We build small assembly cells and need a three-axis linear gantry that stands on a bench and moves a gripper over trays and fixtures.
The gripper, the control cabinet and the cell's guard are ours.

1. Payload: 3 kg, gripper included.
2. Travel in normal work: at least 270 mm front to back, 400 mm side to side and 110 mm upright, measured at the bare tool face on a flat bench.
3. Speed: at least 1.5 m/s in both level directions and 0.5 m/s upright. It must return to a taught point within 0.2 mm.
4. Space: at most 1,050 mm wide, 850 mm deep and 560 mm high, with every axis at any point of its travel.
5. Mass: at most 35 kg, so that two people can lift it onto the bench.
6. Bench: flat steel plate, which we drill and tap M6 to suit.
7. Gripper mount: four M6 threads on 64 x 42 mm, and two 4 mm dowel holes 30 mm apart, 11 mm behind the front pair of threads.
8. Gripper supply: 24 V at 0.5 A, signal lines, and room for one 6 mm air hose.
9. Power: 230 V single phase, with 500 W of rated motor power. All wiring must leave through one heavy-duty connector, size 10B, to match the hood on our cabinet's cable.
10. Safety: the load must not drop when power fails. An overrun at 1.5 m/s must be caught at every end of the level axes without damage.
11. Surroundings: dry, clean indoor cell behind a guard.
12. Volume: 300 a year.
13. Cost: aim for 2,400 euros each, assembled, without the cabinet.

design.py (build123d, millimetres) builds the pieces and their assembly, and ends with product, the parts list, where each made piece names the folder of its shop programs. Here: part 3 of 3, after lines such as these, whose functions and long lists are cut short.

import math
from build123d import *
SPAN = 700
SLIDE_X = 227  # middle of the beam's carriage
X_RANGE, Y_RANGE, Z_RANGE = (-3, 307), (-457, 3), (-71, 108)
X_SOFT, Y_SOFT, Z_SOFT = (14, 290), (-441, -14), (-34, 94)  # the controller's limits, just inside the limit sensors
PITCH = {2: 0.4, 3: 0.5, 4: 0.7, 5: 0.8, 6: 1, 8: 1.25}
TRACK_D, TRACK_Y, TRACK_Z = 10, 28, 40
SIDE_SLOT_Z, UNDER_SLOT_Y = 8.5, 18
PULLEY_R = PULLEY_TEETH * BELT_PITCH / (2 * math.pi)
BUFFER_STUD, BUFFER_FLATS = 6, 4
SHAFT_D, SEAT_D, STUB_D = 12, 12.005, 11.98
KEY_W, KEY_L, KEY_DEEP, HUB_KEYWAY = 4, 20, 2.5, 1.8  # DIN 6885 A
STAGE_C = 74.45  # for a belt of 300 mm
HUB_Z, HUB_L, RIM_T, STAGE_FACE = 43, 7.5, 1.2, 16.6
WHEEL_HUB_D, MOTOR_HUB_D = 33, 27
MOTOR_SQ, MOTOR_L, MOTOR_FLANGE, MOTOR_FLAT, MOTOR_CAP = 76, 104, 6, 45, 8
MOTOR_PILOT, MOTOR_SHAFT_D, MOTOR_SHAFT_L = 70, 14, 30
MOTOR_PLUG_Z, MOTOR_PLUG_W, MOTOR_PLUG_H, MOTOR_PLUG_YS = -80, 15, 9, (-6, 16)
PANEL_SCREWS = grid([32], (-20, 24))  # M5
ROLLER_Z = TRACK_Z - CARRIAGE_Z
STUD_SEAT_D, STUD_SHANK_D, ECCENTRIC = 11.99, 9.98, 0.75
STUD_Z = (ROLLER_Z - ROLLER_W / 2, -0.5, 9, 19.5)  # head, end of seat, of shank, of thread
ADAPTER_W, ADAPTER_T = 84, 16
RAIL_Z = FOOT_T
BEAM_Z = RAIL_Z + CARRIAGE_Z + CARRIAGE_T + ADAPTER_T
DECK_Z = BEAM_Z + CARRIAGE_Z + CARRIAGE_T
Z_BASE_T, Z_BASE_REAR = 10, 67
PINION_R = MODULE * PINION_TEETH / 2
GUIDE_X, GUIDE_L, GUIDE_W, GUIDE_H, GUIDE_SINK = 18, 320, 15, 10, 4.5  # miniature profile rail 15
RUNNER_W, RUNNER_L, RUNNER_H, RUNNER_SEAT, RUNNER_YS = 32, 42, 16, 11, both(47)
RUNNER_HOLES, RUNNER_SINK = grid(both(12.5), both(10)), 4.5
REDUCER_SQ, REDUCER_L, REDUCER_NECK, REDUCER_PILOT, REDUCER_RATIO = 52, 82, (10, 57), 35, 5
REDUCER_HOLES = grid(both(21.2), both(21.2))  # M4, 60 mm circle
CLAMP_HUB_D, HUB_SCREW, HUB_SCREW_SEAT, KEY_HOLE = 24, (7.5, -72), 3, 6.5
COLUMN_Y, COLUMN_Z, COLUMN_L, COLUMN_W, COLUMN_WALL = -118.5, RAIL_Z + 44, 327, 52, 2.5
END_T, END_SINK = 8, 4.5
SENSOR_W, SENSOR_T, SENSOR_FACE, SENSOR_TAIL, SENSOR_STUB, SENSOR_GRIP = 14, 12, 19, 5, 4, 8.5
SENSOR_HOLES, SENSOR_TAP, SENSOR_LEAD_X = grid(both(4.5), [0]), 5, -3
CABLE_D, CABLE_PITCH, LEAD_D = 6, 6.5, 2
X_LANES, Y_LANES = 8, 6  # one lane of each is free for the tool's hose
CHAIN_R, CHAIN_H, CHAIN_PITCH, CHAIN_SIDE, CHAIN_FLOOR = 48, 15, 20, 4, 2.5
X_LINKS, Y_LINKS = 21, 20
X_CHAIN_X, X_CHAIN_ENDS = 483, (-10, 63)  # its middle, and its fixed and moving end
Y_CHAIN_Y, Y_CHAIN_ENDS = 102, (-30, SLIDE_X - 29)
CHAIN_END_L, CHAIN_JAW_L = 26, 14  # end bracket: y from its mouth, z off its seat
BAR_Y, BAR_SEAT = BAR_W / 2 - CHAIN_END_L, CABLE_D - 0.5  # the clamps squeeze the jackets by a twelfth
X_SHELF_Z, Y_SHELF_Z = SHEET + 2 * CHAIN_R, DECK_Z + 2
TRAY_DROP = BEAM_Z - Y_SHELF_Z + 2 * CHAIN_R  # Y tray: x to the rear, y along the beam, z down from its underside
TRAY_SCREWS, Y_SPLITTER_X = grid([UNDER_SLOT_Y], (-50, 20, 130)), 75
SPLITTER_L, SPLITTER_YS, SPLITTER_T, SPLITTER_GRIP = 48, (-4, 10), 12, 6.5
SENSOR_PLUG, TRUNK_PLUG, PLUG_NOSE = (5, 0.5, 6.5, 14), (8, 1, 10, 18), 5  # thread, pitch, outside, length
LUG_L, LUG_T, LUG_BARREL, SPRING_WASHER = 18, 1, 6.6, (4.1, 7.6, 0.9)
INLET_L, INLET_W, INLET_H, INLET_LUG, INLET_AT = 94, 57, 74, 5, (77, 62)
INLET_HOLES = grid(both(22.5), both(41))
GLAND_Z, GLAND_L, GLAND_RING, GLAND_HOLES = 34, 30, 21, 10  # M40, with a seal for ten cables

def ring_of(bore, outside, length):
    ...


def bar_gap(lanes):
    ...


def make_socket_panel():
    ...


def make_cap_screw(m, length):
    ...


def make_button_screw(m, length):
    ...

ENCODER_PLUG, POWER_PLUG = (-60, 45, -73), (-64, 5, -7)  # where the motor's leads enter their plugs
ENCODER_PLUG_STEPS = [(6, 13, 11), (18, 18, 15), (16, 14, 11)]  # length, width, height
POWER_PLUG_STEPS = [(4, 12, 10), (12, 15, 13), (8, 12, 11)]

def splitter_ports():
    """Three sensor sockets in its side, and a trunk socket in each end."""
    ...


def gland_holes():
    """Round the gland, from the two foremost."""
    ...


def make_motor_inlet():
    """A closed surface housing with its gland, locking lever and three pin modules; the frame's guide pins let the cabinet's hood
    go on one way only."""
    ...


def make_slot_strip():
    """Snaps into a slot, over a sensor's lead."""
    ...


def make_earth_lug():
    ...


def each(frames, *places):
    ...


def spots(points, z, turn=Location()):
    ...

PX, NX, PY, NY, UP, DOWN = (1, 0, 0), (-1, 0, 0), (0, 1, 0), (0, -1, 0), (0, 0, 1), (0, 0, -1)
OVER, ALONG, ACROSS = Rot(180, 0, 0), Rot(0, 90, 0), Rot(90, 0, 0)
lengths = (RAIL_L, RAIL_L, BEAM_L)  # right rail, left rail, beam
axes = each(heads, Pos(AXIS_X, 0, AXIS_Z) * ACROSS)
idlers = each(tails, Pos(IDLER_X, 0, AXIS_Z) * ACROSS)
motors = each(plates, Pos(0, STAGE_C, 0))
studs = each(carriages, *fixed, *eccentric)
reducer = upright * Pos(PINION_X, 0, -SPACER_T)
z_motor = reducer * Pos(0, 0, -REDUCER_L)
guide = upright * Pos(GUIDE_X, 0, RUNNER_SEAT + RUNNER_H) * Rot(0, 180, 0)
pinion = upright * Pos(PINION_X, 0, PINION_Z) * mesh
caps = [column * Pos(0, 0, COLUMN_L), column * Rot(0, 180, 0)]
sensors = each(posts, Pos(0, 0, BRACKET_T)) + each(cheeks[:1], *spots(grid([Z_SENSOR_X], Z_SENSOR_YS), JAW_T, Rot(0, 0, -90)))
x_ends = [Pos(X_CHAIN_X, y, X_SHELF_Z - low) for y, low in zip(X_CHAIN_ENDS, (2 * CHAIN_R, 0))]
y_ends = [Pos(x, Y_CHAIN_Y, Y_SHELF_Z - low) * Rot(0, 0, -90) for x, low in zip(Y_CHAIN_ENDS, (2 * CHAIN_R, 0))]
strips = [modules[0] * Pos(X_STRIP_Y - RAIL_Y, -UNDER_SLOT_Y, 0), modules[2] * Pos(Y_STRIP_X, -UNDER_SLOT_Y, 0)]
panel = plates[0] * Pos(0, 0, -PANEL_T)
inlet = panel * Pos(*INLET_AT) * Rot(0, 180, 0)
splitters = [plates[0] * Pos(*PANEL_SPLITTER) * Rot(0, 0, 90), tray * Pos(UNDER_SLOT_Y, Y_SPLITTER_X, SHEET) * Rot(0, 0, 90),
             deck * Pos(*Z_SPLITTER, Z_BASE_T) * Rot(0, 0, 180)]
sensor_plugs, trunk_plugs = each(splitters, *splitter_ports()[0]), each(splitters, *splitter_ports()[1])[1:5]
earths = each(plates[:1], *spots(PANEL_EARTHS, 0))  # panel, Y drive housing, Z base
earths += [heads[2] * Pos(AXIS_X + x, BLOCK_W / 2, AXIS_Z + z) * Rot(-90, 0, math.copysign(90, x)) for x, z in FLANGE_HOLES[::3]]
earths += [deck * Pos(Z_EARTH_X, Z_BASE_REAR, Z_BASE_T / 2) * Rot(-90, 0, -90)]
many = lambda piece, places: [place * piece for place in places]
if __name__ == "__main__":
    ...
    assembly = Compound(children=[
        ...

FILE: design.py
        *many(make_slot_strip(), strips),  # Slot strip
        panel * make_socket_panel(),  # Socket panel-1
        *many(make_button_screw(5, 14), each([panel], *spots(PANEL_SCREWS, 0, OVER))),  # Panel screw
        inlet * make_motor_inlet(),  # Motor inlet-1
        *many(make_cap_screw(5, 10), each([inlet], *spots(INLET_HOLES, INLET_LUG))),  # Inlet screw
        *many(make_earth_lug(), earths),  # Earth lug
        *many(ring_of(*SPRING_WASHER), each(earths, Pos(0, 0, LUG_T))),  # Earth washer
        *many(make_button_screw(4, 8), each(earths, Pos(0, 0, LUG_T + SPRING_WASHER[2]))),  # Earth screw
    ])

    def copies(name, first, last=None):
        return [f"{name}-{k}" for k in range(first, (last or first) + 1)]

    def lot(name, count, index=0):
        return copies(name, count * index + 1, count * (index + 1))

    def at(frame, *point):
        return [round(v, 3) for v in (frame * Pos(*point or (0, 0, 0))).position]

    def made(name, material="aluminium 6061-T6", finish="aluminium"):
        return name, {"folder": name.lower().replace(" ", "_"), "material": material, "finish": finish}

    def bought(name, material, finish, grams, threads=(), **more):
        return {"bought": name, "material": material, "finish": finish, "grams": grams, **({"threads": threads} if threads else {}), **more}

    def thread(m, start, end, male=False, pitch=None):
        return {"male": male, "d": m, "pitch": pitch or PITCH[m], "from": start, "to": end}

    SERVO = "AC servo motor 200 V 200 W, 0.64 N m, 3000 rpm, 76 mm flange, 17-bit encoder"
    Z_SERVO = "AC servo motor 200 V 100 W, 0.32 N m, 3000 rpm, 52 mm flange, 17-bit encoder, 24 V brake, with leads"
    REDUCER = "planetary reducer 5:1, 52 mm flange, 6 N m"
    GUIDE = "profile rail and carriage miniature 15, standard, 320 long, two carriages, 4.61 kN"
    ROLLER = "track roller bearing LFR 5201-10, 12 x 35 x 15.9, double row, 60 HRC"
    FLANGED = "flanged ball bearing F6001-2RS C3, 12 x 28 x 8"
    STANDARD = {"ISO4762 M2x12": ["Sensor screw"], "ISO4762 M3x10": ["Guide screw", "Runner screw", "Hub screw"],
                "ISO4762 M3x12": ["Rack screw", "Sensor bracket screw", "Splitter screw"],
                "ISO4762 M4x12": ["Bracket screw", "Z motor screw", "End plate screw"], "ISO4762 M4x14": ["Clamp screw"],
                "ISO4762 M4x20": ["Reducer screw", "Cheek screw"], "ISO4762 M4x25": ["Tension screw"], "ISO4762 M4x55": ["Striker screw"],
                "ISO4762 M5x10": ["Slot screw", "Inlet screw"], "ISO4762 M5x22": ["Motor screw"], "ISO4762 M6x20": ["Deck screw"],
                "ISO10642 M4x10": ["Pad screw"], "ISO10642 M4x16": ["Plate screw"], "ISO10642 M5x10": ["Foot screw"],
                "ISO10642 M5x16": ["Housing screw"],
                "ISO7380 M3x6": ["Lid screw", "Cover screw", "Tray screw"], "ISO7380 M3x10": ["Arm screw"], "ISO7380 M3x16": ["Cable clamp screw"],
                "ISO7380 M4x8": ["Earth screw"], "ISO7380 M5x14": ["Panel screw"],
                "ISO4026 M3x4": ["Pinion set screw"], "ISO4026 M4x16": ["Push screw"], "ISO4026 M5x6": ["Pulley set screw"],
                "ISO10511 M3": ["Tray nut"], "ISO10511 M5": ["Motor nut"], "ISO4032 M8": ["Stud nut"], "STUD M3x18": ["Tray stud"],
                "ISO7089 M5": ["Washer"], "ISO7089 M8": ["Stud washer"], "ISO2338 3x16": ["Rack dowel"],
                "ISO2338 4x10": ["Beam dowel", "Deck dowel", "Base dowel", "Column dowel"]}
    FINISHES = {"ISO7380": "stainless steel", "ISO2338": "ground steel", **dict.fromkeys(("ISO4032", "ISO10511", "STUD"), "zinc steel")}
    pieces = dict([
        *[made(name, "aluminium 6063-T6") for name in ("Base rail", "Beam", "Column", "Carriage", "X cable arm", "Y cable arm")],
        *[made(name) for name in ("Foot", "Right adapter", "Left adapter", "Drive housing", "Idler housing", "Motor plate", "Belt clamp",
                                  "Belt pad", "Sensor bracket", "Z base", "Z plate", "Gusset", "Reducer plate", "Z cheek", "Top plate", "Tool plate",
                                  "X cable clamp", "Y cable clamp", "Socket panel")],
        made("Striker", finish="black anodised aluminium"),
        *[made(name, "aluminium 5052-H32") for name in ("Housing lid", "Idler cover", "Drive cover", "Cable tray", "X cable tray")],
        *[made(name, "steel C45", "blackened steel") for name in ("Idler axle", "Rack", "Pinion")],
        *[made(name, "steel C45", "nickel") for name in ("Through shaft", "Drive shaft", "Link shaft", "Fixed stud", "Eccentric stud")],
        *[made(name, "stainless steel 303", "stainless steel") for name in ("Idler spacer", "Roller spacer")],
    ]) | {name: {"bought": size, "finish": FINISHES.get(size.split()[0], "blackened steel")} for size, names in STANDARD.items()
          for name in names} | {
        "Rail track": bought("linear shaft 10 h6 x 550, hardened 60 HRC, ground, chromed", "hardened shaft steel", "chrome", 339),
        "Beam track": bought("linear shaft 10 h6 x 700, hardened 60 HRC, ground, chromed", "hardened shaft steel", "chrome", 432),
        "Slot nut": bought("T-slot nut for profile, slot 5, M5, steel", "mild steel", "zinc steel", 2.2, [thread(5, (0, 0, 0.8), (0, 0, -3.7))]),
        "Small slot nut": bought("T-slot nut for profile, slot 5, M3, steel", "mild steel", "zinc steel", 2.6,
                                 [thread(3, (0, 0, 0.8), (0, 0, -3.7))]),
        "Square nut": bought("square nut DIN 562 M3", "mild steel", "zinc steel", 0.3, [thread(3, (0, 0, 0), (0, 0, -1.8))]),
        "Flag screw": {"bought": "ISO7380 M3x6", "finish": "blackened steel"},
        "Spare flag screw": {"bought": "ISO7380 M3x6", "finish": "zinc steel"},
        "Buffer": bought("stop pin 4.5 x 29, steel, M3 stud", "steel C45", "nickel", 3.9, [thread(3, (0, 0, 0), (0, 0, -BUFFER_STUD), True)]),
        "Cushion": bought("polyurethane buffer tube 10 x 4.2 x 45, 95 Shore A", "TPU", "black rubber", 3.5),
        "Bumper": bought("polyurethane buffer 8 x 18, 95 Shore A", "TPU", "black rubber", 1.1),
        "Drive pulley": bought("timing pulley HTD 5M, 22 teeth, 30 mm belt, bore 12, keyway", "aluminium 6061", "aluminium", 67),
        "Idler pulley": bought("timing idler pulley HTD 5M, 22 teeth, 30 mm belt, bored 22", "aluminium 6061", "aluminium", 46),
        "Large pulley": bought("timing pulley HTD 3M, 72 teeth, 15 mm belt, bore 12, keyway", "aluminium 6061", "aluminium", 167,
                               [thread(5, (SHAFT_D / 2 + HUB_KEYWAY, 0, HUB_L / 2), (WHEEL_HUB_D / 2, 0, HUB_L / 2))]),
        "Motor pulley": bought("timing pulley HTD 3M, 24 teeth, 15 mm belt, bore 14", "aluminium 6061", "aluminium", 19,
                               [thread(5, (MOTOR_SHAFT_D / 2, 0, HUB_L / 2), (MOTOR_HUB_D / 2, 0, HUB_L / 2))]),
        "X belt": bought("timing belt round-tooth 5 mm, 30 wide, polyurethane with steel cords, open, 1320 long", "TPU", "#c3c7cf plastic",
                         160, flexible=True),
        "Y belt": bought("timing belt round-tooth 5 mm, 30 wide, polyurethane with steel cords, open, 1620 long", "TPU", "#c3c7cf plastic",
                         196, flexible=True),
        "Reduction belt": bought("timing belt round-tooth 3 mm, 15 wide, endless, 300 long, 100 teeth", "rubber", "black rubber", 10, flexible=True),
        "Key": bought("parallel key DIN6885 A 4 x 4 x 20, steel C45", "steel C45", "bright steel", 2.4),
        "Pinion key": bought("parallel key DIN6885 A 3 x 3 x 14, steel C45", "steel C45", "bright steel", 0.9),
        "Circlip": bought("shaft circlip DIN 471 12 x 1, groove 11.5 x 1.1", "spring steel", "blackened spring steel", 0.5),
        "Drive bearing outer": bought(FLANGED, "bearing steel", "ground steel", 17),
        "Drive bearing inner": bought(FLANGED, "bearing steel", "ground steel", 7),
        "Idler bearing outer": {"bought": "BEARING 608"},
        "Idler bearing inner": {"bought": "BEARING 608"},
        "Coupling": bought("rigid clamp coupling 12 x 25 x 32, with its screws", "aluminium 7075", "aluminium", 35),
        "Servo motor": bought(SERVO, "aluminium", "#2b2c2e paint", 1050),
        "Servo rotor": bought(SERVO, "steel", "ground steel", 400),
        "Z motor": bought(Z_SERVO, "aluminium", "#2b2c2e paint", 700),
        "Z rotor": bought(Z_SERVO, "steel", "ground steel", 170),
        "Encoder lead": bought(Z_SERVO, "PA6", "black plastic", 18),
        "Power lead": bought(Z_SERVO, "PA6", "black plastic", 12),

        "Reducer": bought(REDUCER, "aluminium", "aluminium", 480,
                          [thread(4, (x, y, a), (x, y, b)) for x, y in REDUCER_HOLES for a, b in ((0, -9), (-REDUCER_L, 9 - REDUCER_L))]),
        "Reducer output": bought(REDUCER, "steel", "ground steel", 120),
        "Reducer input": bought(REDUCER, "steel", "ground steel", 60, [thread(3, *[(HUB_SCREW[0], y, HUB_SCREW[1]) for y in (-0.5, -9)])]),
        "Key hole cap": bought("blanking cap 6.5, push-in, flush", "PA6", "#c4c4c4 plastic", 0.1),
        "Roller": bought(ROLLER, "bearing steel", "chrome", 50),
        "Roller inner ring": bought(ROLLER, "bearing steel", "chrome", 18),
        "Guide rail": bought(GUIDE, "bearing steel", "ground steel", 339),
        "Runner": bought(GUIDE, "bearing steel", "ground steel", 59, [thread(3, (x, y, RUNNER_H), (x, y, RUNNER_H - 4.5)) for x, y in RUNNER_HOLES]),
        "Sensor": bought("inductive proximity sensor 24 V 0.3 W, 4 mm, 14 x 12 x 24, with lead and M5 plug", "PBT", "#b4b4b2 plastic", 10),
        "Sensor splitter": bought("moulded sensor splitter 24 V, three M5 sockets and two M8 trunk sockets", "PA6", "black plastic", 11,
                                  [thread(m, at(port), at(port, 0, 0, -PLUG_NOSE - 1), pitch=pitch)
                                   for ports, (m, pitch, *_) in zip(splitter_ports(), (SENSOR_PLUG, TRUNK_PLUG)) for port in ports]),
        **{name: bought(f"moulded circular connector M{m}, {pins} pins, keyed, 30 V", "PA6", "black plastic", grams,
                        [thread(m, (0, 0, 0), (0, 0, -PLUG_NOSE), True, pitch)])
           for name, (m, pitch, *_), pins, grams in (("Sensor plug", SENSOR_PLUG, 3, 1), ("Trunk plug", TRUNK_PLUG, 12, 3))},
        **{f"{axis} energy chain": bought(f"energy chain, snap-open, 10 x {bar_gap(lanes):.0f} inside, R {CHAIN_R}, {links} links of {CHAIN_PITCH}, "
                                          "with end brackets", "PA6", "black plastic", grams)
           for axis, lanes, links, grams in (("X", X_LANES, X_LINKS, 70), ("Y", Y_LANES, Y_LINKS, 55))},
        "Earth lug": bought("ring terminal DIN 46234 4 - 6, tinned", "copper", "tin", 2),
        "Earth washer": bought("spring lock washer M4, DIN 127 B, 4.1 x 7.6 x 0.9", "spring steel", "zinc steel", 0.2),
        "Slot strip": bought("slot cover strip for profile, slot 5, 190 long", "PP", "black plastic", 1, flexible=True),
        "Motor inlet": bought("heavy-duty modular connector 10B, IP65 surface housing with M40 multi-hole gland, crimp pins: "
                              "12 for 250 V 10 A, 34 for signals, and a leading earth contact", "aluminium", "#8e9294 paint", 400),
    }

    for name, throw in (("Fixed stud", 0), ("Eccentric stud", ECCENTRIC)):
        pieces[name]["threads"] = [thread(8, (-throw, 0, STUD_Z[2]), (-throw, 0, STUD_Z[3]), True)]

    # ---- Order of assembly
    def put(names, way=None, travel=30):
        return {"put": [names] if isinstance(names, str) else names, **({"from": way, "travel": travel} if way else {})}

    def aside(name, steps, way=None, travel=30):
        return [{"group": name, "steps": steps}, put("@" + name, way, travel)]

    def back(way):
        return tuple(-v for v in way)

    def names_in(steps):
        return [n for step in steps for n in (names_in(step["steps"]) if "group" in step else step["put"]) if n[0] != "@"]

    RAILS, SHAFTS, BELTS = ["Base rail-1", "Base rail-2", "Beam-1"], ["Through shaft-1", "Drive shaft-1",
                                                                      "Drive shaft-2"], ["X belt-1", "X belt-2", "Y belt-1"]
    TRACKS = lot("Rail track", 4) + lot("Beam track", 2)
    SLOT_NUTS = [lot("Slot nut", 4) + lot("Small slot nut", 3) + copies("Small slot nut", 7, 8), lot("Slot nut", 4, 1),
                 lot("Slot nut", 8, 1) + lot("Small slot nut", 3, 1) + copies("Small slot nut", 9, 12)]
    SQUARE_NUTS = [lot("Square nut", 2), [], lot("Square nut", 2, 1)]

    def carriage_steps(m, head, side):
        """The belt's ends are clamped in the open; the carriage is then lowered over the clamp, and gets its rollers."""
        pad = [put(f"Belt pad-{m + 1}")] + [put(lot(name, count, 2 * m + i), way, 60) for i, way in enumerate((head, back(head)))
                                            for name, count in (("Cushion", 2), ("Striker", 1), ("Striker screw", 2))]
        plate = [put(f"Carriage-{m + 1}"), put(lot("Deck dowel", 2, m), UP)] + [put(SQUARE_NUTS[m], head, 150)] * bool(SQUARE_NUTS[m])
        return [*aside(f"pad {m + 1}", pad, UP), put(lot("Pad screw", 2, m), UP),
                *aside(f"carriage {m + 1}", plate, UP), put(lot("Clamp screw", 4, m), UP),
                *[put([c for name in names for c in lot(name, 2, 2 * m + i)], way, 45) for i, way in enumerate((side, back(side)))
                  for names in (["Roller spacer"], ["Roller", "Roller inner ring"])],
                put(lot("Fixed stud", 2, m) + lot("Eccentric stud", 2, m), DOWN, 75), put(lot("Stud washer", 4, m), UP), put(lot("Stud nut", 4, m), UP)]

    def module_steps(m):
        k, (head, side) = m + 1, (PY, PX) if m < 2 else (PX, NY)
        two = lambda first, *names: [put([f"{n}-{2 * m + i}" for n in names], way, 50) for i, way in ((1, first), (2, back(first)))]
        at_ends = lambda name, count, way, travel: [put(lot(name, count, 2 * m + i), w, travel) for i, w in enumerate((way, back(way)))]
        return [put(RAILS[m]), put(TRACKS[2 * m:2 * k], head, lengths[m] + 5), put(SLOT_NUTS[m], head, lengths[m] + 5),
                *aside(f"head {k}", [put(f"Drive housing-{k}"), put(lot("Buffer", 2, 2 * m), back(head))], head),
                put(f"Idler housing-{k}", back(head)), *at_ends("Housing screw", 4, head, 65), put(f"Drive pulley-{k}", head, 50),
                *aside(f"shaft {k}", [put(SHAFTS[m]), put(f"Key-{k}", head)], side, 110),
                *two(side, "Drive bearing outer", "Drive bearing inner"), *two(side, "Circlip"),
                *aside(f"idler {k}", [put(f"Idler pulley-{k}"), *two(back(side), "Idler bearing outer", "Idler bearing inner")], back(head), 50),
                put(lot("Idler spacer", 2, m), back(head), 40), put(f"Idler axle-{k}", side, 75), put(lot("Tension screw", 2, m), back(head), 35),
                put(f"Belt clamp-{k}", UP), {"put": [BELTS[m]], "in_place": "threaded"}, *carriage_steps(m, head, side),
                put(f"Housing lid-{k}", head, 55), put(lot("Lid screw", 2, m), head),
                put(f"Idler cover-{k}", UP, 65), put(lot("Buffer", 2, 2 * m + 1), head)]

    def foot_steps(m):
        return [put(lot("Foot", 2, m), DOWN), put(lot("Foot screw", 4, m), DOWN)]

    def drive_steps(n):
        k, (head, side) = n + 1, ((PY, PX), (PX, NY))[n]
        belted = [put(f"Reduction belt-{k}"), {"put": [f"Motor pulley-{k}"], "path": [(0, 0, -STAGE_C), [30 * v for v in side]]}]
        return [put(f"Motor plate-{k}", side, 45), put(lot("Plate screw", 4, n), side), put(f"Key-{4 + n}", head, 10),
                put(f"Large pulley-{k}", side, 35), put(f"Pulley set screw-{2 * n + 1}", head),
                put([f"Servo motor-{k}", f"Servo rotor-{k}"], back(side), 40), put(lot("Motor screw", 4, n), back(side), 125),
                put(lot("Washer", 4, n), side), put(lot("Motor nut", 4, n), side),
                *aside(f"stage {k}", belted, side, 35), put(f"Pulley set screw-{2 * k}", head),
                put(f"Drive cover-{k}", side, 45), put(lot("Cover screw", 3, n), back(head), 7)]

    def sensor_steps(k):
        side = PX if k < 3 else NY
        steps = [put(lot("Sensor bracket", 1, k)), put(lot("Sensor", 1, k), side), put(lot("Sensor screw", 2, k), side)]
        path = [[12 * v for v in side], (28, 0, 0), [130 * v for v in side]]  # past the column
        return [{"group": f"sensor {k + 1}", "steps": steps}, {"put": [f"@sensor {k + 1}"], "path": path if k == 4 else path[2:]},
                put(lot("Sensor bracket screw", 1, k), side)]

    def chain_steps(axis, end):
        """end: 1 on the tray, 2 on the arm."""
        return [put(f"{axis} energy chain-{end}", UP), put(f"{axis} cable clamp-{end}", UP),
                put(lot(("Tray nut", "Cable clamp screw")[end - 1], 2, "XY".index(axis)), UP)]

    def splitter_steps(n, *trunks):
        way = lambda frame: at(Rot(*frame.orientation), 0, 0, 1)
        return [put(f"Sensor splitter-{n + 1}", way(splitters[n]), 15), put(f"Splitter screw-{n + 1}", way(splitters[n])),
                put(lot("Sensor plug", 3, n), way(sensor_plugs[3 * n]), 10), *[put(f"Trunk plug-{k + 1}", way(trunk_plugs[k]), 7) for k in trunks]]

    def earth_steps(first, last, way):
        return [put(copies(name, first, last), way) for name in ("Earth lug", "Earth washer", "Earth screw")]

    column_steps = [put("Column-1"), put(copies("Square nut", 5, 7), UP, COLUMN_L), put(["Spare flag screw-1", *lot("Flag screw", 2)], NX),
                    put(lot("Rack dowel", 2), PY), put("Rack-1", PY), put(lot("Rack screw", 5), PY), put("Guide rail-1", PY),
                    put(lot("Guide screw", 8), PY),
                    put(lot("Runner", 2), UP, 240), put("Top plate-1", UP), put(lot("End plate screw", 3), UP),
                    put(lot("Column dowel", 2), DOWN), put("Tool plate-1", DOWN), put(lot("End plate screw", 3, 1), DOWN)]
    gear_steps = [put(["Reducer-1", "Reducer output-1", "Reducer input-1"]), put("Pinion key-1", at(Rot(*pinion.orientation), 1, 0, 0), 10),
                  put("Pinion-1", NY),
                  put("Pinion set screw-1", at(Rot(*pinion.orientation), -1, 0, 0)), put("Reducer plate-1", NY, 40)]
    z_steps = [put("Z plate-1"), put("Gusset-1", PY), put(lot("Bracket screw", 2), NY), *aside("Z drive", gear_steps, PY),
               put(lot("Reducer screw", 4), NY),
               *aside("column", column_steps, NY), put(lot("Runner screw", 8), PY, 20), put(lot("Push screw", 2), PX),
               put(["Z motor-1", "Z rotor-1", "Encoder lead-1", "Power lead-1"], PY), put(lot("Z motor screw", 4), PY, 135),
               put("Hub screw-1", UP, 40), put("Key hole cap-1", UP),
               *aside("Z base", [put("Z base-1"), put(lot("Base dowel", 2), NY), *splitter_steps(2, 3)], PY, 220),
               put(lot("Bracket screw", 2, 1), NY), put(lot("Bracket screw", 2, 2), DOWN),
               *[step for k, way, end in ((1, NX, UP), (2, PX, DOWN))
                 for step in aside(f"cheek {k}", [put(f"Z cheek-{k}"), put(f"Bumper-{2 * k - 1}", end), put(f"Bumper-{2 * k}", back(end))], way)],
               put(lot("Cheek screw", 4), NY), put(lot("Sensor", 3, 2), NY), put(lot("Sensor screw", 6, 2), NY)]
    slide_steps = [*aside("Z axis", z_steps, UP, 130), put(copies("Deck screw", 9, 14), DOWN, 100), *earth_steps(5, 5, PY),
                   *aside("Y arm", [put("Y cable arm-1"), *chain_steps("Y", 2)], PY, 90), put(lot("Arm screw", 2, 1), PY, 70)]
    beam_steps = [*module_steps(2), *drive_steps(1), *earth_steps(3, 4, PY),
                  *[step for n, name in enumerate(("Right adapter", "Left adapter"))
                    for step in aside(name.lower(), [put(f"{name}-1"), put(lot("Beam dowel", 2, n), UP)], DOWN)], put(lot("Slot screw", 8), DOWN),
                  *aside("Y tray", [put("Cable tray-1"), put(lot("Tray stud", 2, 1), DOWN)], DOWN), put(copies("Tray screw", 3, 5), DOWN),
                  *splitter_steps(1, 1, 2), *chain_steps("Y", 1)]
    x_sensor_steps, y_sensor_steps = (sum(map(sensor_steps, range(3 * n, 3 * n + 3)), []) + [put(f"Slot strip-{n + 1}", DOWN)] for n in range(2))
    arm_steps = [put("X cable arm-1", PX), put(lot("Arm screw", 2), PX, 110), *chain_steps("X", 2)]
    panel_steps = [put("Socket panel-1"), put("Motor inlet-1", NX), put(lot("Inlet screw", 4), NX, 85), *earth_steps(1, 2, PX), *splitter_steps(0, 0)]
    # The gantry is built on trestles. Its dowels set the span, and the rails are eased to the bridge as the feet are bolted down.
    # The harness is made and tested beforehand, with its plugs and the inlet. Nothing is threaded or soldered: it is laid into the duct
    # before the bridge is lowered, into the opened chains before their clamps, and under the foot. It has no step of its own
    order = [*aside("right rail", [*module_steps(0), *foot_steps(0), *drive_steps(0)]),
             put("Coupling-1", NX), put("Link shaft-1", NX), put("Coupling-2", NX), *aside("left rail", module_steps(1) + foot_steps(1), NX),
             *aside("beam", beam_steps, UP, 100), put(lot("Deck screw", 8), DOWN, 100), *slide_steps, *x_sensor_steps, *y_sensor_steps,
             *aside("panel", panel_steps, PY, 50), put(lot("Panel screw", 2), NX),
             *aside("X tray", [put("X cable tray-1"), put(lot("Tray stud", 2), DOWN)], PX, 80), put(lot("Tray screw", 2), PX),
             *chain_steps("X", 1), *arm_steps]

    # ---- What moves as one
    def carriage_names(m):
        return [f"{n}-{m + 1}" for n in ("Carriage", "Belt pad", "Belt clamp")] + SQUARE_NUTS[m] + [
            c for n, count in (("Fixed stud", 2), ("Eccentric stud", 2), ("Pad screw", 2), ("Roller inner ring", 4), ("Roller spacer", 4),
                               ("Stud washer", 4), ("Stud nut", 4), ("Clamp screw", 4), ("Deck dowel", 2), ("Striker", 2), ("Cushion", 4),
                               ("Striker screw", 4)) for c in lot(n, count, m)]

    def shaft_names(m):
        return [SHAFTS[m], f"Drive pulley-{m + 1}", f"Key-{m + 1}"] + lot("Drive bearing inner", 2, m) + lot("Circlip", 2, m)

    wheels = {  # name: what it turns on, its frame, its copies
        "X shaft": ("base", axes[0], shaft_names(0) + shaft_names(1) + lot("Coupling", 2)
                    + ["Link shaft-1", "Key-4", "Large pulley-1", "Pulley set screw-1"]),
        "Y shaft": ("bridge", axes[2], shaft_names(2) + ["Key-5", "Large pulley-2", "Pulley set screw-3"]),
        "X rotor": ("base", motors[0], ["Servo rotor-1", "Motor pulley-1", "Pulley set screw-2"]),
        "Y rotor": ("bridge", motors[1], ["Servo rotor-2", "Motor pulley-2", "Pulley set screw-4"]),
        "Z pinion": ("slide", reducer, ["Reducer output-1", "Pinion-1", "Pinion key-1", "Pinion set screw-1"]),
        "Z rotor": ("slide", z_motor, ["Z rotor-1", "Reducer input-1", "Hub screw-1"]),
        **{f"idler {m + 1}": (on, idlers[m], [f"Idler pulley-{m + 1}"] + lot("Idler bearing outer", 2, m))
           for m, on in enumerate(("base", "base", "bridge"))},
        **{f"roller {k + 1}": ("bridge" if k < 8 else "slide", stud * Pos(0, 0, ROLLER_Z), [f"Roller-{k + 1}"]) for k, stud in enumerate(studs)},
    }
    bodies, taken = {}, {n for _, _, names in wheels.values() for n in names}
    for body, names in (("column", [n for n in names_in(column_steps) if not n.startswith("Runner")]),
                        ("slide", names_in(slide_steps) + carriage_names(2)),
                        ("bridge", names_in(beam_steps + y_sensor_steps + arm_steps) + carriage_names(0) + carriage_names(1)
                         + lot("Deck screw", 8)), ("base", names_in(order))):
        bodies = {body: [n for n in names if n not in taken], **bodies}
        taken |= set(names)
    bodies |= {name: names for name, (_, _, names) in wheels.items()}

    # ---- Wiring
    def laid(body, d, *corners, bend=3.4):
        """A cable that lies on one body: straight runs, joined by bends whose radius is so many diameters."""
        corners = [Vector(c) for c in corners]
        ways = [(b - a).normalized() for a, b in zip(corners, corners[1:])]
        marks = [(corners[0], ways[0])]
        for corner, a, b in zip(corners[1:], ways, ways[1:]):
            reach = bend * d * math.tan(math.radians(a.get_angle(b) / 2))
            marks += [(corner - a * reach, a), (corner + b * reach, b)]
        marks.append((corners[-1], ways[-1]))
        marks = marks[:1] + [b for a, b in zip(marks, marks[1:]) if (b[0] - a[0]).length > 0.05]
        return [[body, *[[round(c, 3) for c in v] for v in mark]] for mark in marks]

    def cable(*runs, d=CABLE_D, finish="light grey plastic"):
        return {"d": d, "finish": finish, "through": sum(runs, [])}

    def run(body, *corners):
        return laid(body, CABLE_D, *corners)

    def from_lug(k, straight):
        return [at(earths[k], 0, -LUG_L - s, LUG_BARREL / 2) for s in (0, straight)]

    def from_trunk(k, straight):
        return [at(trunk_plugs[k], 0, 0, TRUNK_PLUG[3] + s) for s in (0, straight)]

    def from_plug(n, side, straight=16):
        return [at(motors[n], (MOTOR_SQ + MOTOR_PLUG_H) / 2, MOTOR_PLUG_YS[0] - s, MOTOR_PLUG_Z + side * CABLE_PITCH / 2) for s in (0, straight)]

    def from_lead(plug, steps, side, straight):
        tip = plug[0] + 0.5 - sum(step[0] for step in steps)
        return [at(z_motor, tip - s, plug[1], plug[2] + side * CABLE_D / 2) for s in (0, straight)]

    def to_gland(k):
        x, y, z = at(inlet, gland_holes()[k][0], -INLET_L / 2 - GLAND_L, gland_holes()[k][1])
        return (x, y, BENCH_Z), (x, y, z)

    def to_bench(corners):
        return corners[0], (*corners[0][:2], BENCH_Z)

    def sensor_lead(body, k, port, straight, *corners):
        start = [at(sensors[k], SENSOR_LEAD_X, -SENSOR_TAIL - SENSOR_STUB - s, SENSOR_T / 2) for s in (0, straight[0])]
        end = [at(sensor_plugs[port], 0, 0, SENSOR_PLUG[3] + s) for s in (straight[1], 0)]
        return cable(laid(body, LEAD_D, *start, *corners, *end), d=LEAD_D)

    BENCH_Z, TRAY_Z, DUCT_Z = CABLE_D / 2, BEAM_Z - TRAY_DROP + CABLE_D / 2, BEAM_Z - ADAPTER_T + CABLE_D / 2 + 0.2
    LANE_H = CHAIN_FLOOR + BAR_SEAT / 2
    X_TOP_Z, Y_TOP_Z, UNDER_Z, BOX_Z = X_SHELF_Z + LANE_H, Y_SHELF_Z + LANE_H, BEAM_Z - ADAPTER_T - 3, at(trunk_plugs[1])[2]
    CHAINS = {"X": (x_ends, X_CHAIN_ENDS, X_LINKS, "base"), "Y": (y_ends, Y_CHAIN_ENDS, Y_LINKS, "bridge")}

    def chain_bend(axis, across, height):
        """Round a chain's bend, to the mouth of its fixed end."""
        frames, (fixed_end, moving_end), links, body = CHAINS[axis]
        middle = (links * CHAIN_PITCH - math.pi * CHAIN_R + moving_end - fixed_end) / 2
        corners = (middle, 2 * CHAIN_R), (middle + CHAIN_R, 2 * CHAIN_R), (middle + CHAIN_R, 0), (0, 0)
        return laid(body, CHAIN_R, *[at(frames[0], across, y, z + height) for y, z in corners], bend=1)

    def chain_links(axis, lanes, mover):
        half = bar_gap(lanes) / 2 + CHAIN_SIDE - CHAIN_H / 2
        return [cable(laid(mover, CHAIN_H, *[at(CHAINS[axis][0][1], across, y, CHAIN_H / 2) for y in (-1, 0)])[1:],
                      chain_bend(axis, across, CHAIN_H / 2), d=CHAIN_H, finish="black plastic")
                for across in [half * (2 * k / (lanes - 1) - 1) for k in range(lanes)]]

    def x_lane(k):
        return X_CHAIN_X + (k - (X_LANES - 1) / 2) * CABLE_PITCH

    def y_lane(k):
        return Y_CHAIN_Y + (k - (Y_LANES - 1) / 2) * CABLE_PITCH

    def x_chain(k, start, end):
        """Through the X chain, round to the right rail, and back under it and through its foot. Lane 3 is free."""
        s, x, z = (k - (k > 3)) * CABLE_PITCH, x_lane(k), X_TOP_Z - 2 * CHAIN_R
        under, turn = SPAN / 2 + 17.5 - s, X_CHAIN_ENDS[0] - CHAIN_END_L - 21 - s
        return (run("bridge", *start, (x, X_CHAIN_ENDS[1], X_TOP_Z)) + chain_bend("X", x - X_CHAIN_X, LANE_H)
                + run("base", (x, X_CHAIN_ENDS[0], z), (x, turn, z), (under, turn, BENCH_Z), (under, 145, BENCH_Z),
                      (under + min(10 - s / 2, 7), 190, BENCH_Z), *end)[1:])

    def y_chain(k, start, end):
        """Through the Y chain, and round at the tray's end. Lane 0 is free."""
        y, z = y_lane(k), Y_TOP_Z - 2 * CHAIN_R
        return (run("slide", *start, (Y_CHAIN_ENDS[1], y, Y_TOP_Z)) + chain_bend("Y", Y_CHAIN_Y - y, LANE_H)
                + run("bridge", (Y_CHAIN_ENDS[0], y, z), (end[0][0], y, z), *end)[1:])

    def tray_turn(k):
        return Y_CHAIN_ENDS[0] - CHAIN_END_L - 15 - k * CABLE_PITCH

    def along_tray(k):
        return [(x, 143 - y_lane(k), TRAY_Z) for x in (tray_turn(k), 175 - 4 * k)]

    def to_duct(k):
        """The lanes of the Y chain go on side by side through the duct."""
        return [(x, (3 - k) * CABLE_PITCH, DUCT_Z) for x in (218 - 4 * k, SPAN / 2)]

    def from_duct(k):
        y = to_duct(k)[0][1]
        return (SPAN / 2 + 10, y, DUCT_Z), (428, y, DUCT_Z), (456, y, X_TOP_Z), (x_lane(k + 2), y, X_TOP_Z)

    def down_to(k, z):
        return [(x_lane(k), 15, level) for level in (z, X_TOP_Z)]

    def z_cable(k, start, *end):
        return cable(y_chain(k, start, along_tray(k) + to_duct(k)), x_chain(k + 2, from_duct(k), end))

    # The cabinet is left out. Its one hood plugs onto the inlet, so nothing can be swapped; all contacts are crimped, inside the closed housing.
    # 230 V AC, 6 A: mains, breaker, filter and two contactors feed three servo drives (X and Y 1.6 A, 4.9 A peak; Z 0.9 A, 2.8 A peak).
    # 24 V DC, 2.5 A: the cabinet's supply feeds the Z brake (0.3 A), nine sensors (0.12 A) and the tool (0.5 A, on the Z splitter's free socket).
    # 5 V DC, 0.2 A each: the drives feed their encoders.
    # The two-channel stop button and the cell's guard switch trip a safety relay, for a stop of category 1: the drives brake at peak
    # torque (0.13 s at most), and after 0.2 s the relay opens both contactors and the brake's 24 V. With no power, each drive's
    # dynamic brake shorts its motor's phases. Belts, rollers and rack run in the open, so the robot needs that guard.
    # A motor cable has three phases and earth of 0.75 mm2, on 10 A pins. An encoder cable has two screened pairs: 5 V and 0 V, and data.
    # The brake has a pair of its own; a trunk has 12 cores. All are made for chains, and bend there at 8 diameters' radius.
    # Sheathed earth wires of 4 mm2 bond slide, bridge and panel to the inlet's own earth contact, which makes first and breaks last.
    # Their lugs lie on masked, bare faces.
    cables = [
        cable(run("base", *from_plug(0, 1, 45), (294, 233, 38), (294, 233, BENCH_Z), *to_gland(4))),  # X motor: X drive
        cable(run("base", *from_plug(0, -1), (300, 253, 45), (300, 253, BENCH_Z), *to_gland(5))),  # X encoder: X drive
        cable(x_chain(2, [*from_plug(1, -1), (448, 48, 166), *down_to(2, 144)], to_gland(9))),  # Y motor: Y drive
        cable(x_chain(1, [*from_plug(1, 1), (443, 41, 166), *down_to(1, 143)], to_gland(8))),  # Y encoder: Y drive
        z_cable(2, [*from_lead(POWER_PLUG, POWER_PLUG_STEPS, -1, 32), (121, y_lane(2), Y_TOP_Z)], *to_gland(0)),  # Z motor: Z drive
        z_cable(3, [*from_lead(POWER_PLUG, POWER_PLUG_STEPS, 1, 40), (115, y_lane(3), Y_TOP_Z)], *to_gland(1)),  # Z brake: the Z drive's brake output
        z_cable(4, [*from_lead(ENCODER_PLUG, ENCODER_PLUG_STEPS, 0, 34), (125, y_lane(4), Y_TOP_Z)], *to_gland(2)),  # Z encoder: Z drive
        cable(y_chain(5, [*from_trunk(3, 95), (100, y_lane(5), Y_TOP_Z)],
                      from_trunk(2, Y_SPLITTER_X - SPLITTER_L / 2 - TRUNK_PLUG[3] - tray_turn(5))[::-1])),  # Z splitter to Y splitter
        cable(run("bridge", *from_trunk(1, 40), *to_duct(5)),
              x_chain(7, from_duct(5), to_gland(3))),  # Y and Z sensors: controller inputs 4 to 9; four lines for the tool
        cable(laid("base", CABLE_D, *to_bench(from_trunk(0, 0)), *to_gland(7), bend=3.1)),  # X sensors: controller inputs 1 to 3
        cable(run("base", *to_bench(from_lug(1, 0)), *to_gland(6))),  # earth: panel to inlet
        cable(x_chain(0, [*from_lug(3, 7), *down_to(0, 143)], to_bench(from_lug(0, 0))[::-1])),  # earth: bridge to panel
        cable(y_chain(1, [*from_lug(4, 72), (147, 51, Y_TOP_Z), (117, 51, Y_TOP_Z), (117, y_lane(1), Y_TOP_Z)],
                      [*along_tray(1), *from_lug(2, 130)[::-1]])),  # earth: slide to bridge
        sensor_lead("base", 0, 0, (7, 7), (373, -372, 4.5), (373, -310, 4.5), (368, -295, 4.5), (368, -272, 16.5), (368, -68, 16.5), (368, -52, 9),
                    (373, -38, 9), (373, -27, 5), (373, 115, 5), (373, 165, 10), (373, 199, 10), (390.5, 199, 10)),
        sensor_lead("base", 1, 1, (7, 10), (376, 27, 4.5), (376, 115, 4.5), (376, 165, 10), (376, 196, 10), (390.5, 196, 10)),
        sensor_lead("base", 2, 2, (7, 13), (379, 62, 4.5), (379, 115, 4.5), (379, 165, 10), (379, 193, 10), (393.5, 193, 10)),
        sensor_lead("bridge", 3, 3, (8, 12), (-275, -47, DUCT_Z), (-262, -47, UNDER_Z),
                    *[(x, -UNDER_SLOT_Y, z) for x, z in ((-252, UNDER_Z), (-194, UNDER_Z), (-177, BEAM_Z + 4.5), (27, BEAM_Z + 4.5), (47, BOX_Z))]),
        sensor_lead("bridge", 4, 4, (18.5, 19), (249, -25, UNDER_Z), (222, -25, UNDER_Z), (208, -25, BOX_Z)),
        sensor_lead("bridge", 5, 5, (8, 16), (274, -47, DUCT_Z), (272, -44, UNDER_Z - 10), (272, -22, UNDER_Z), (222, -22, UNDER_Z), (208, -22, BOX_Z)),
        *[sensor_lead("slide", 6 + k, 8 - k, (7 + 2.5 * (2 - k), 90 + 2.5 * k),
                      *[(158 + 2.5 * k, y, DECK_Z + Z_BASE_T + 1.5) for y in (-108, -50.5 - 2.5 * k)]) for k in range(3)],
        *chain_links("X", X_LANES, "bridge"), *chain_links("Y", Y_LANES, "slide"),
    ]

    TURN = math.degrees(1 / PULLEY_R)  # of a drive pulley, for each mm
    # X, Y: 0.64 N m (1.9 peak) x 3 on a pulley of 17.5 mm radius, less 8 % in the two belts.
    # Z: 0.32 N m (0.95 peak) x 5 on a pinion of 10 mm radius, less 6 % in reducer and rack. Its brake holds 160 N against 47.
    THRUST = {"X": (100, 300), "Y": (100, 300), "Z": (150, 445)}
    PRESSED = {"Rack dowel": ["Column-1"], "Column dowel": ["Column-1"], "Base dowel": ["Z base-1"], "Deck dowel": lot("Carriage", 3),
               "Beam dowel": ["Right adapter-1", "Left adapter-1"], "Tray stud": ["X cable tray-1", "Cable tray-1"], "Bumper": lot("Z cheek", 2)}
    product = {
        "name": "KGG XYZ belt-driven gantry",
        "yearly": 300,
        "pieces": pieces,
        "bodies": bodies,
        "joins": [*[[track, RAILS[k // 2], "crimp"] for k, track in enumerate(TRACKS)],  # the seat's lips are rolled onto the track
                  *[[f"Drive bearing outer-{k + 1}", f"Drive housing-{k // 2 + 1}", "press"] for k in range(6)],
                  *[[f"Drive bearing inner-{k + 1}", SHAFTS[k // 2], "press"] for k in range(6)],
                  *[[f"Circlip-{k + 1}", SHAFTS[k // 2], "snap"] for k in range(6)],
                  *[[f"Idler bearing outer-{k + 1}", f"Idler pulley-{k // 2 + 1}", "press"] for k in range(6)],
                  *[[f"Coupling-{k + 1}", shaft, "clamp"] for k in range(2) for shaft in (SHAFTS[k], "Link shaft-1")],
                  ["Reducer input-1", "Z rotor-1", "clamp"],
                  *[[pin, host, "press"] for name, hosts in PRESSED.items() for n, host in enumerate(hosts) for pin in lot(name, 2, n)],
                  ["Key hole cap-1", "Reducer-1", "press"],
                  ["Slot strip-1", "Base rail-1", "snap"], ["Slot strip-2", "Beam-1", "snap"]],
        "joints": [{"name": "X", "type": "slide", "on": "base", "moves": "bridge", "at": [0, 0, RAIL_Z + TRACK_Z], "axis": NY, "range": X_RANGE},
                   {"name": "Y", "type": "slide", "on": "bridge", "moves": "slide", "at": [SLIDE_X, 0, BEAM_Z + TRACK_Z], "axis": PX,
                    "range": Y_RANGE},
                   {"name": "Z", "type": "slide", "on": "slide", "moves": "column", "at": at(guide, 0, 0, GUIDE_H / 2), "axis": UP, "range": Z_RANGE},
                   *[{"name": name, "type": "hinge", "on": on, "moves": name, "at": at(frame), "axis": at(Rot(*frame.orientation), 0, 0, 1)}
                     for name, (on, frame, _) in wheels.items()]],
        "stops": [{"joint": "X", "at": X_RANGE[0], "between": ["Striker-1", "Buffer-1"]},
                  {"joint": "X", "at": X_RANGE[1], "between": ["Striker-2", "Buffer-3"]},
                  {"joint": "Y", "at": Y_RANGE[0], "between": ["Striker-6", "Buffer-11"]},
                  {"joint": "Y", "at": Y_RANGE[1], "between": ["Striker-5", "Buffer-9"]},
                  {"joint": "Z", "at": Z_RANGE[0], "between": ["Top plate-1", "Bumper-1"]},
                  {"joint": "Z", "at": Z_RANGE[1], "between": ["Tool plate-1", "Bumper-2"]}],
        "couples": [*[{"follows": "X shaft", "drive": "X", "ratio": TURN, "between": [f"Drive pulley-{k}", f"Belt clamp-{k}"],
                       "belt": f"X belt-{k}"} for k in (1, 2)],
                    {"follows": "Y shaft", "drive": "Y", "ratio": -TURN, "between": ["Drive pulley-3", "Belt clamp-3"], "belt": "Y belt-1"},
                    *[{"follows": f"idler {m + 1}", "drive": f"{axis} shaft", "between": [f"Idler pulley-{m + 1}", f"Drive pulley-{m + 1}"],
                       "belt": BELTS[m]} for m, axis in enumerate("XXY")],
                    *[{"follows": f"{axis} rotor", "drive": f"{axis} shaft", "between": [f"Motor pulley-{k}", f"Large pulley-{k}"],
                       "belt": f"Reduction belt-{k}"} for k, axis in ((1, "X"), (2, "Y"))],
                    {"follows": "Z pinion", "drive": "Z", "ratio": math.degrees(1 / PINION_R), "between": ["Pinion-1", "Rack-1"]},
                    {"follows": "Z rotor", "drive": "Z pinion", "ratio": REDUCER_RATIO, "between": ["Reducer input-1", "Reducer output-1"],
                     "unit": True},
                    *[{"follows": f"roller {k + 1}", "drive": "XXY"[k // 4], "between": [f"Roller-{k + 1}", TRACKS[k // 2]], "friction": True}
                      for k in range(12)]],
        "drives": [{"joint": axis, "by": by, "rated": THRUST[axis][0], "peak": THRUST[axis][1], "speed": speed, "brake": axis == "Z"}
                   for axis, by, speed in (("X", ["Servo motor-1", "Servo rotor-1"], 1800), ("Y", ["Servo motor-2", "Servo rotor-2"], 1800),
                                           ("Z", ["Z motor-1", "Z rotor-1"], 628))],
        "tools": [{"on": "Tool plate-1", "at": at(caps[1], 0, 0, END_T), "payload_kg": 3}],
        "carries": [{"on": ["Tool plate-1"], "newtons": 30}],
        "cables": cables,
        "order": order,
        "show": [{"move": {"X": X_SOFT[0], "Y": Y_SOFT[1], "Z": Z_SOFT[1]}, "seconds": 0.6}, {"move": {"X": X_SOFT[1], "Y": Y_SOFT[0]}, "seconds": 1.3},
                 {"move": {"Z": Z_SOFT[0]}, "seconds": 0.6}, {"move": {"Z": Z_SOFT[1]}, "seconds": 0.6},
                 {"move": {"X": 160, "Y": -80}, "seconds": 1}, {"move": {"Z": Z_SOFT[0]}, "seconds": 0.6}, {"move": {"Z": 60}, "seconds": 0.5},
                 {"move": {"X": X_SOFT[0], "Y": Y_SOFT[1], "Z": 0}, "seconds": 0.9}],
        "stands": False,
        "mounted": lot("Foot", 4),
        "spec": {"grams": 24000, "volts": 230, "watts": 500,
                 "loads": [{"joint": axis, "newtons": peak} for axis, (_, peak) in THRUST.items()]},
    }
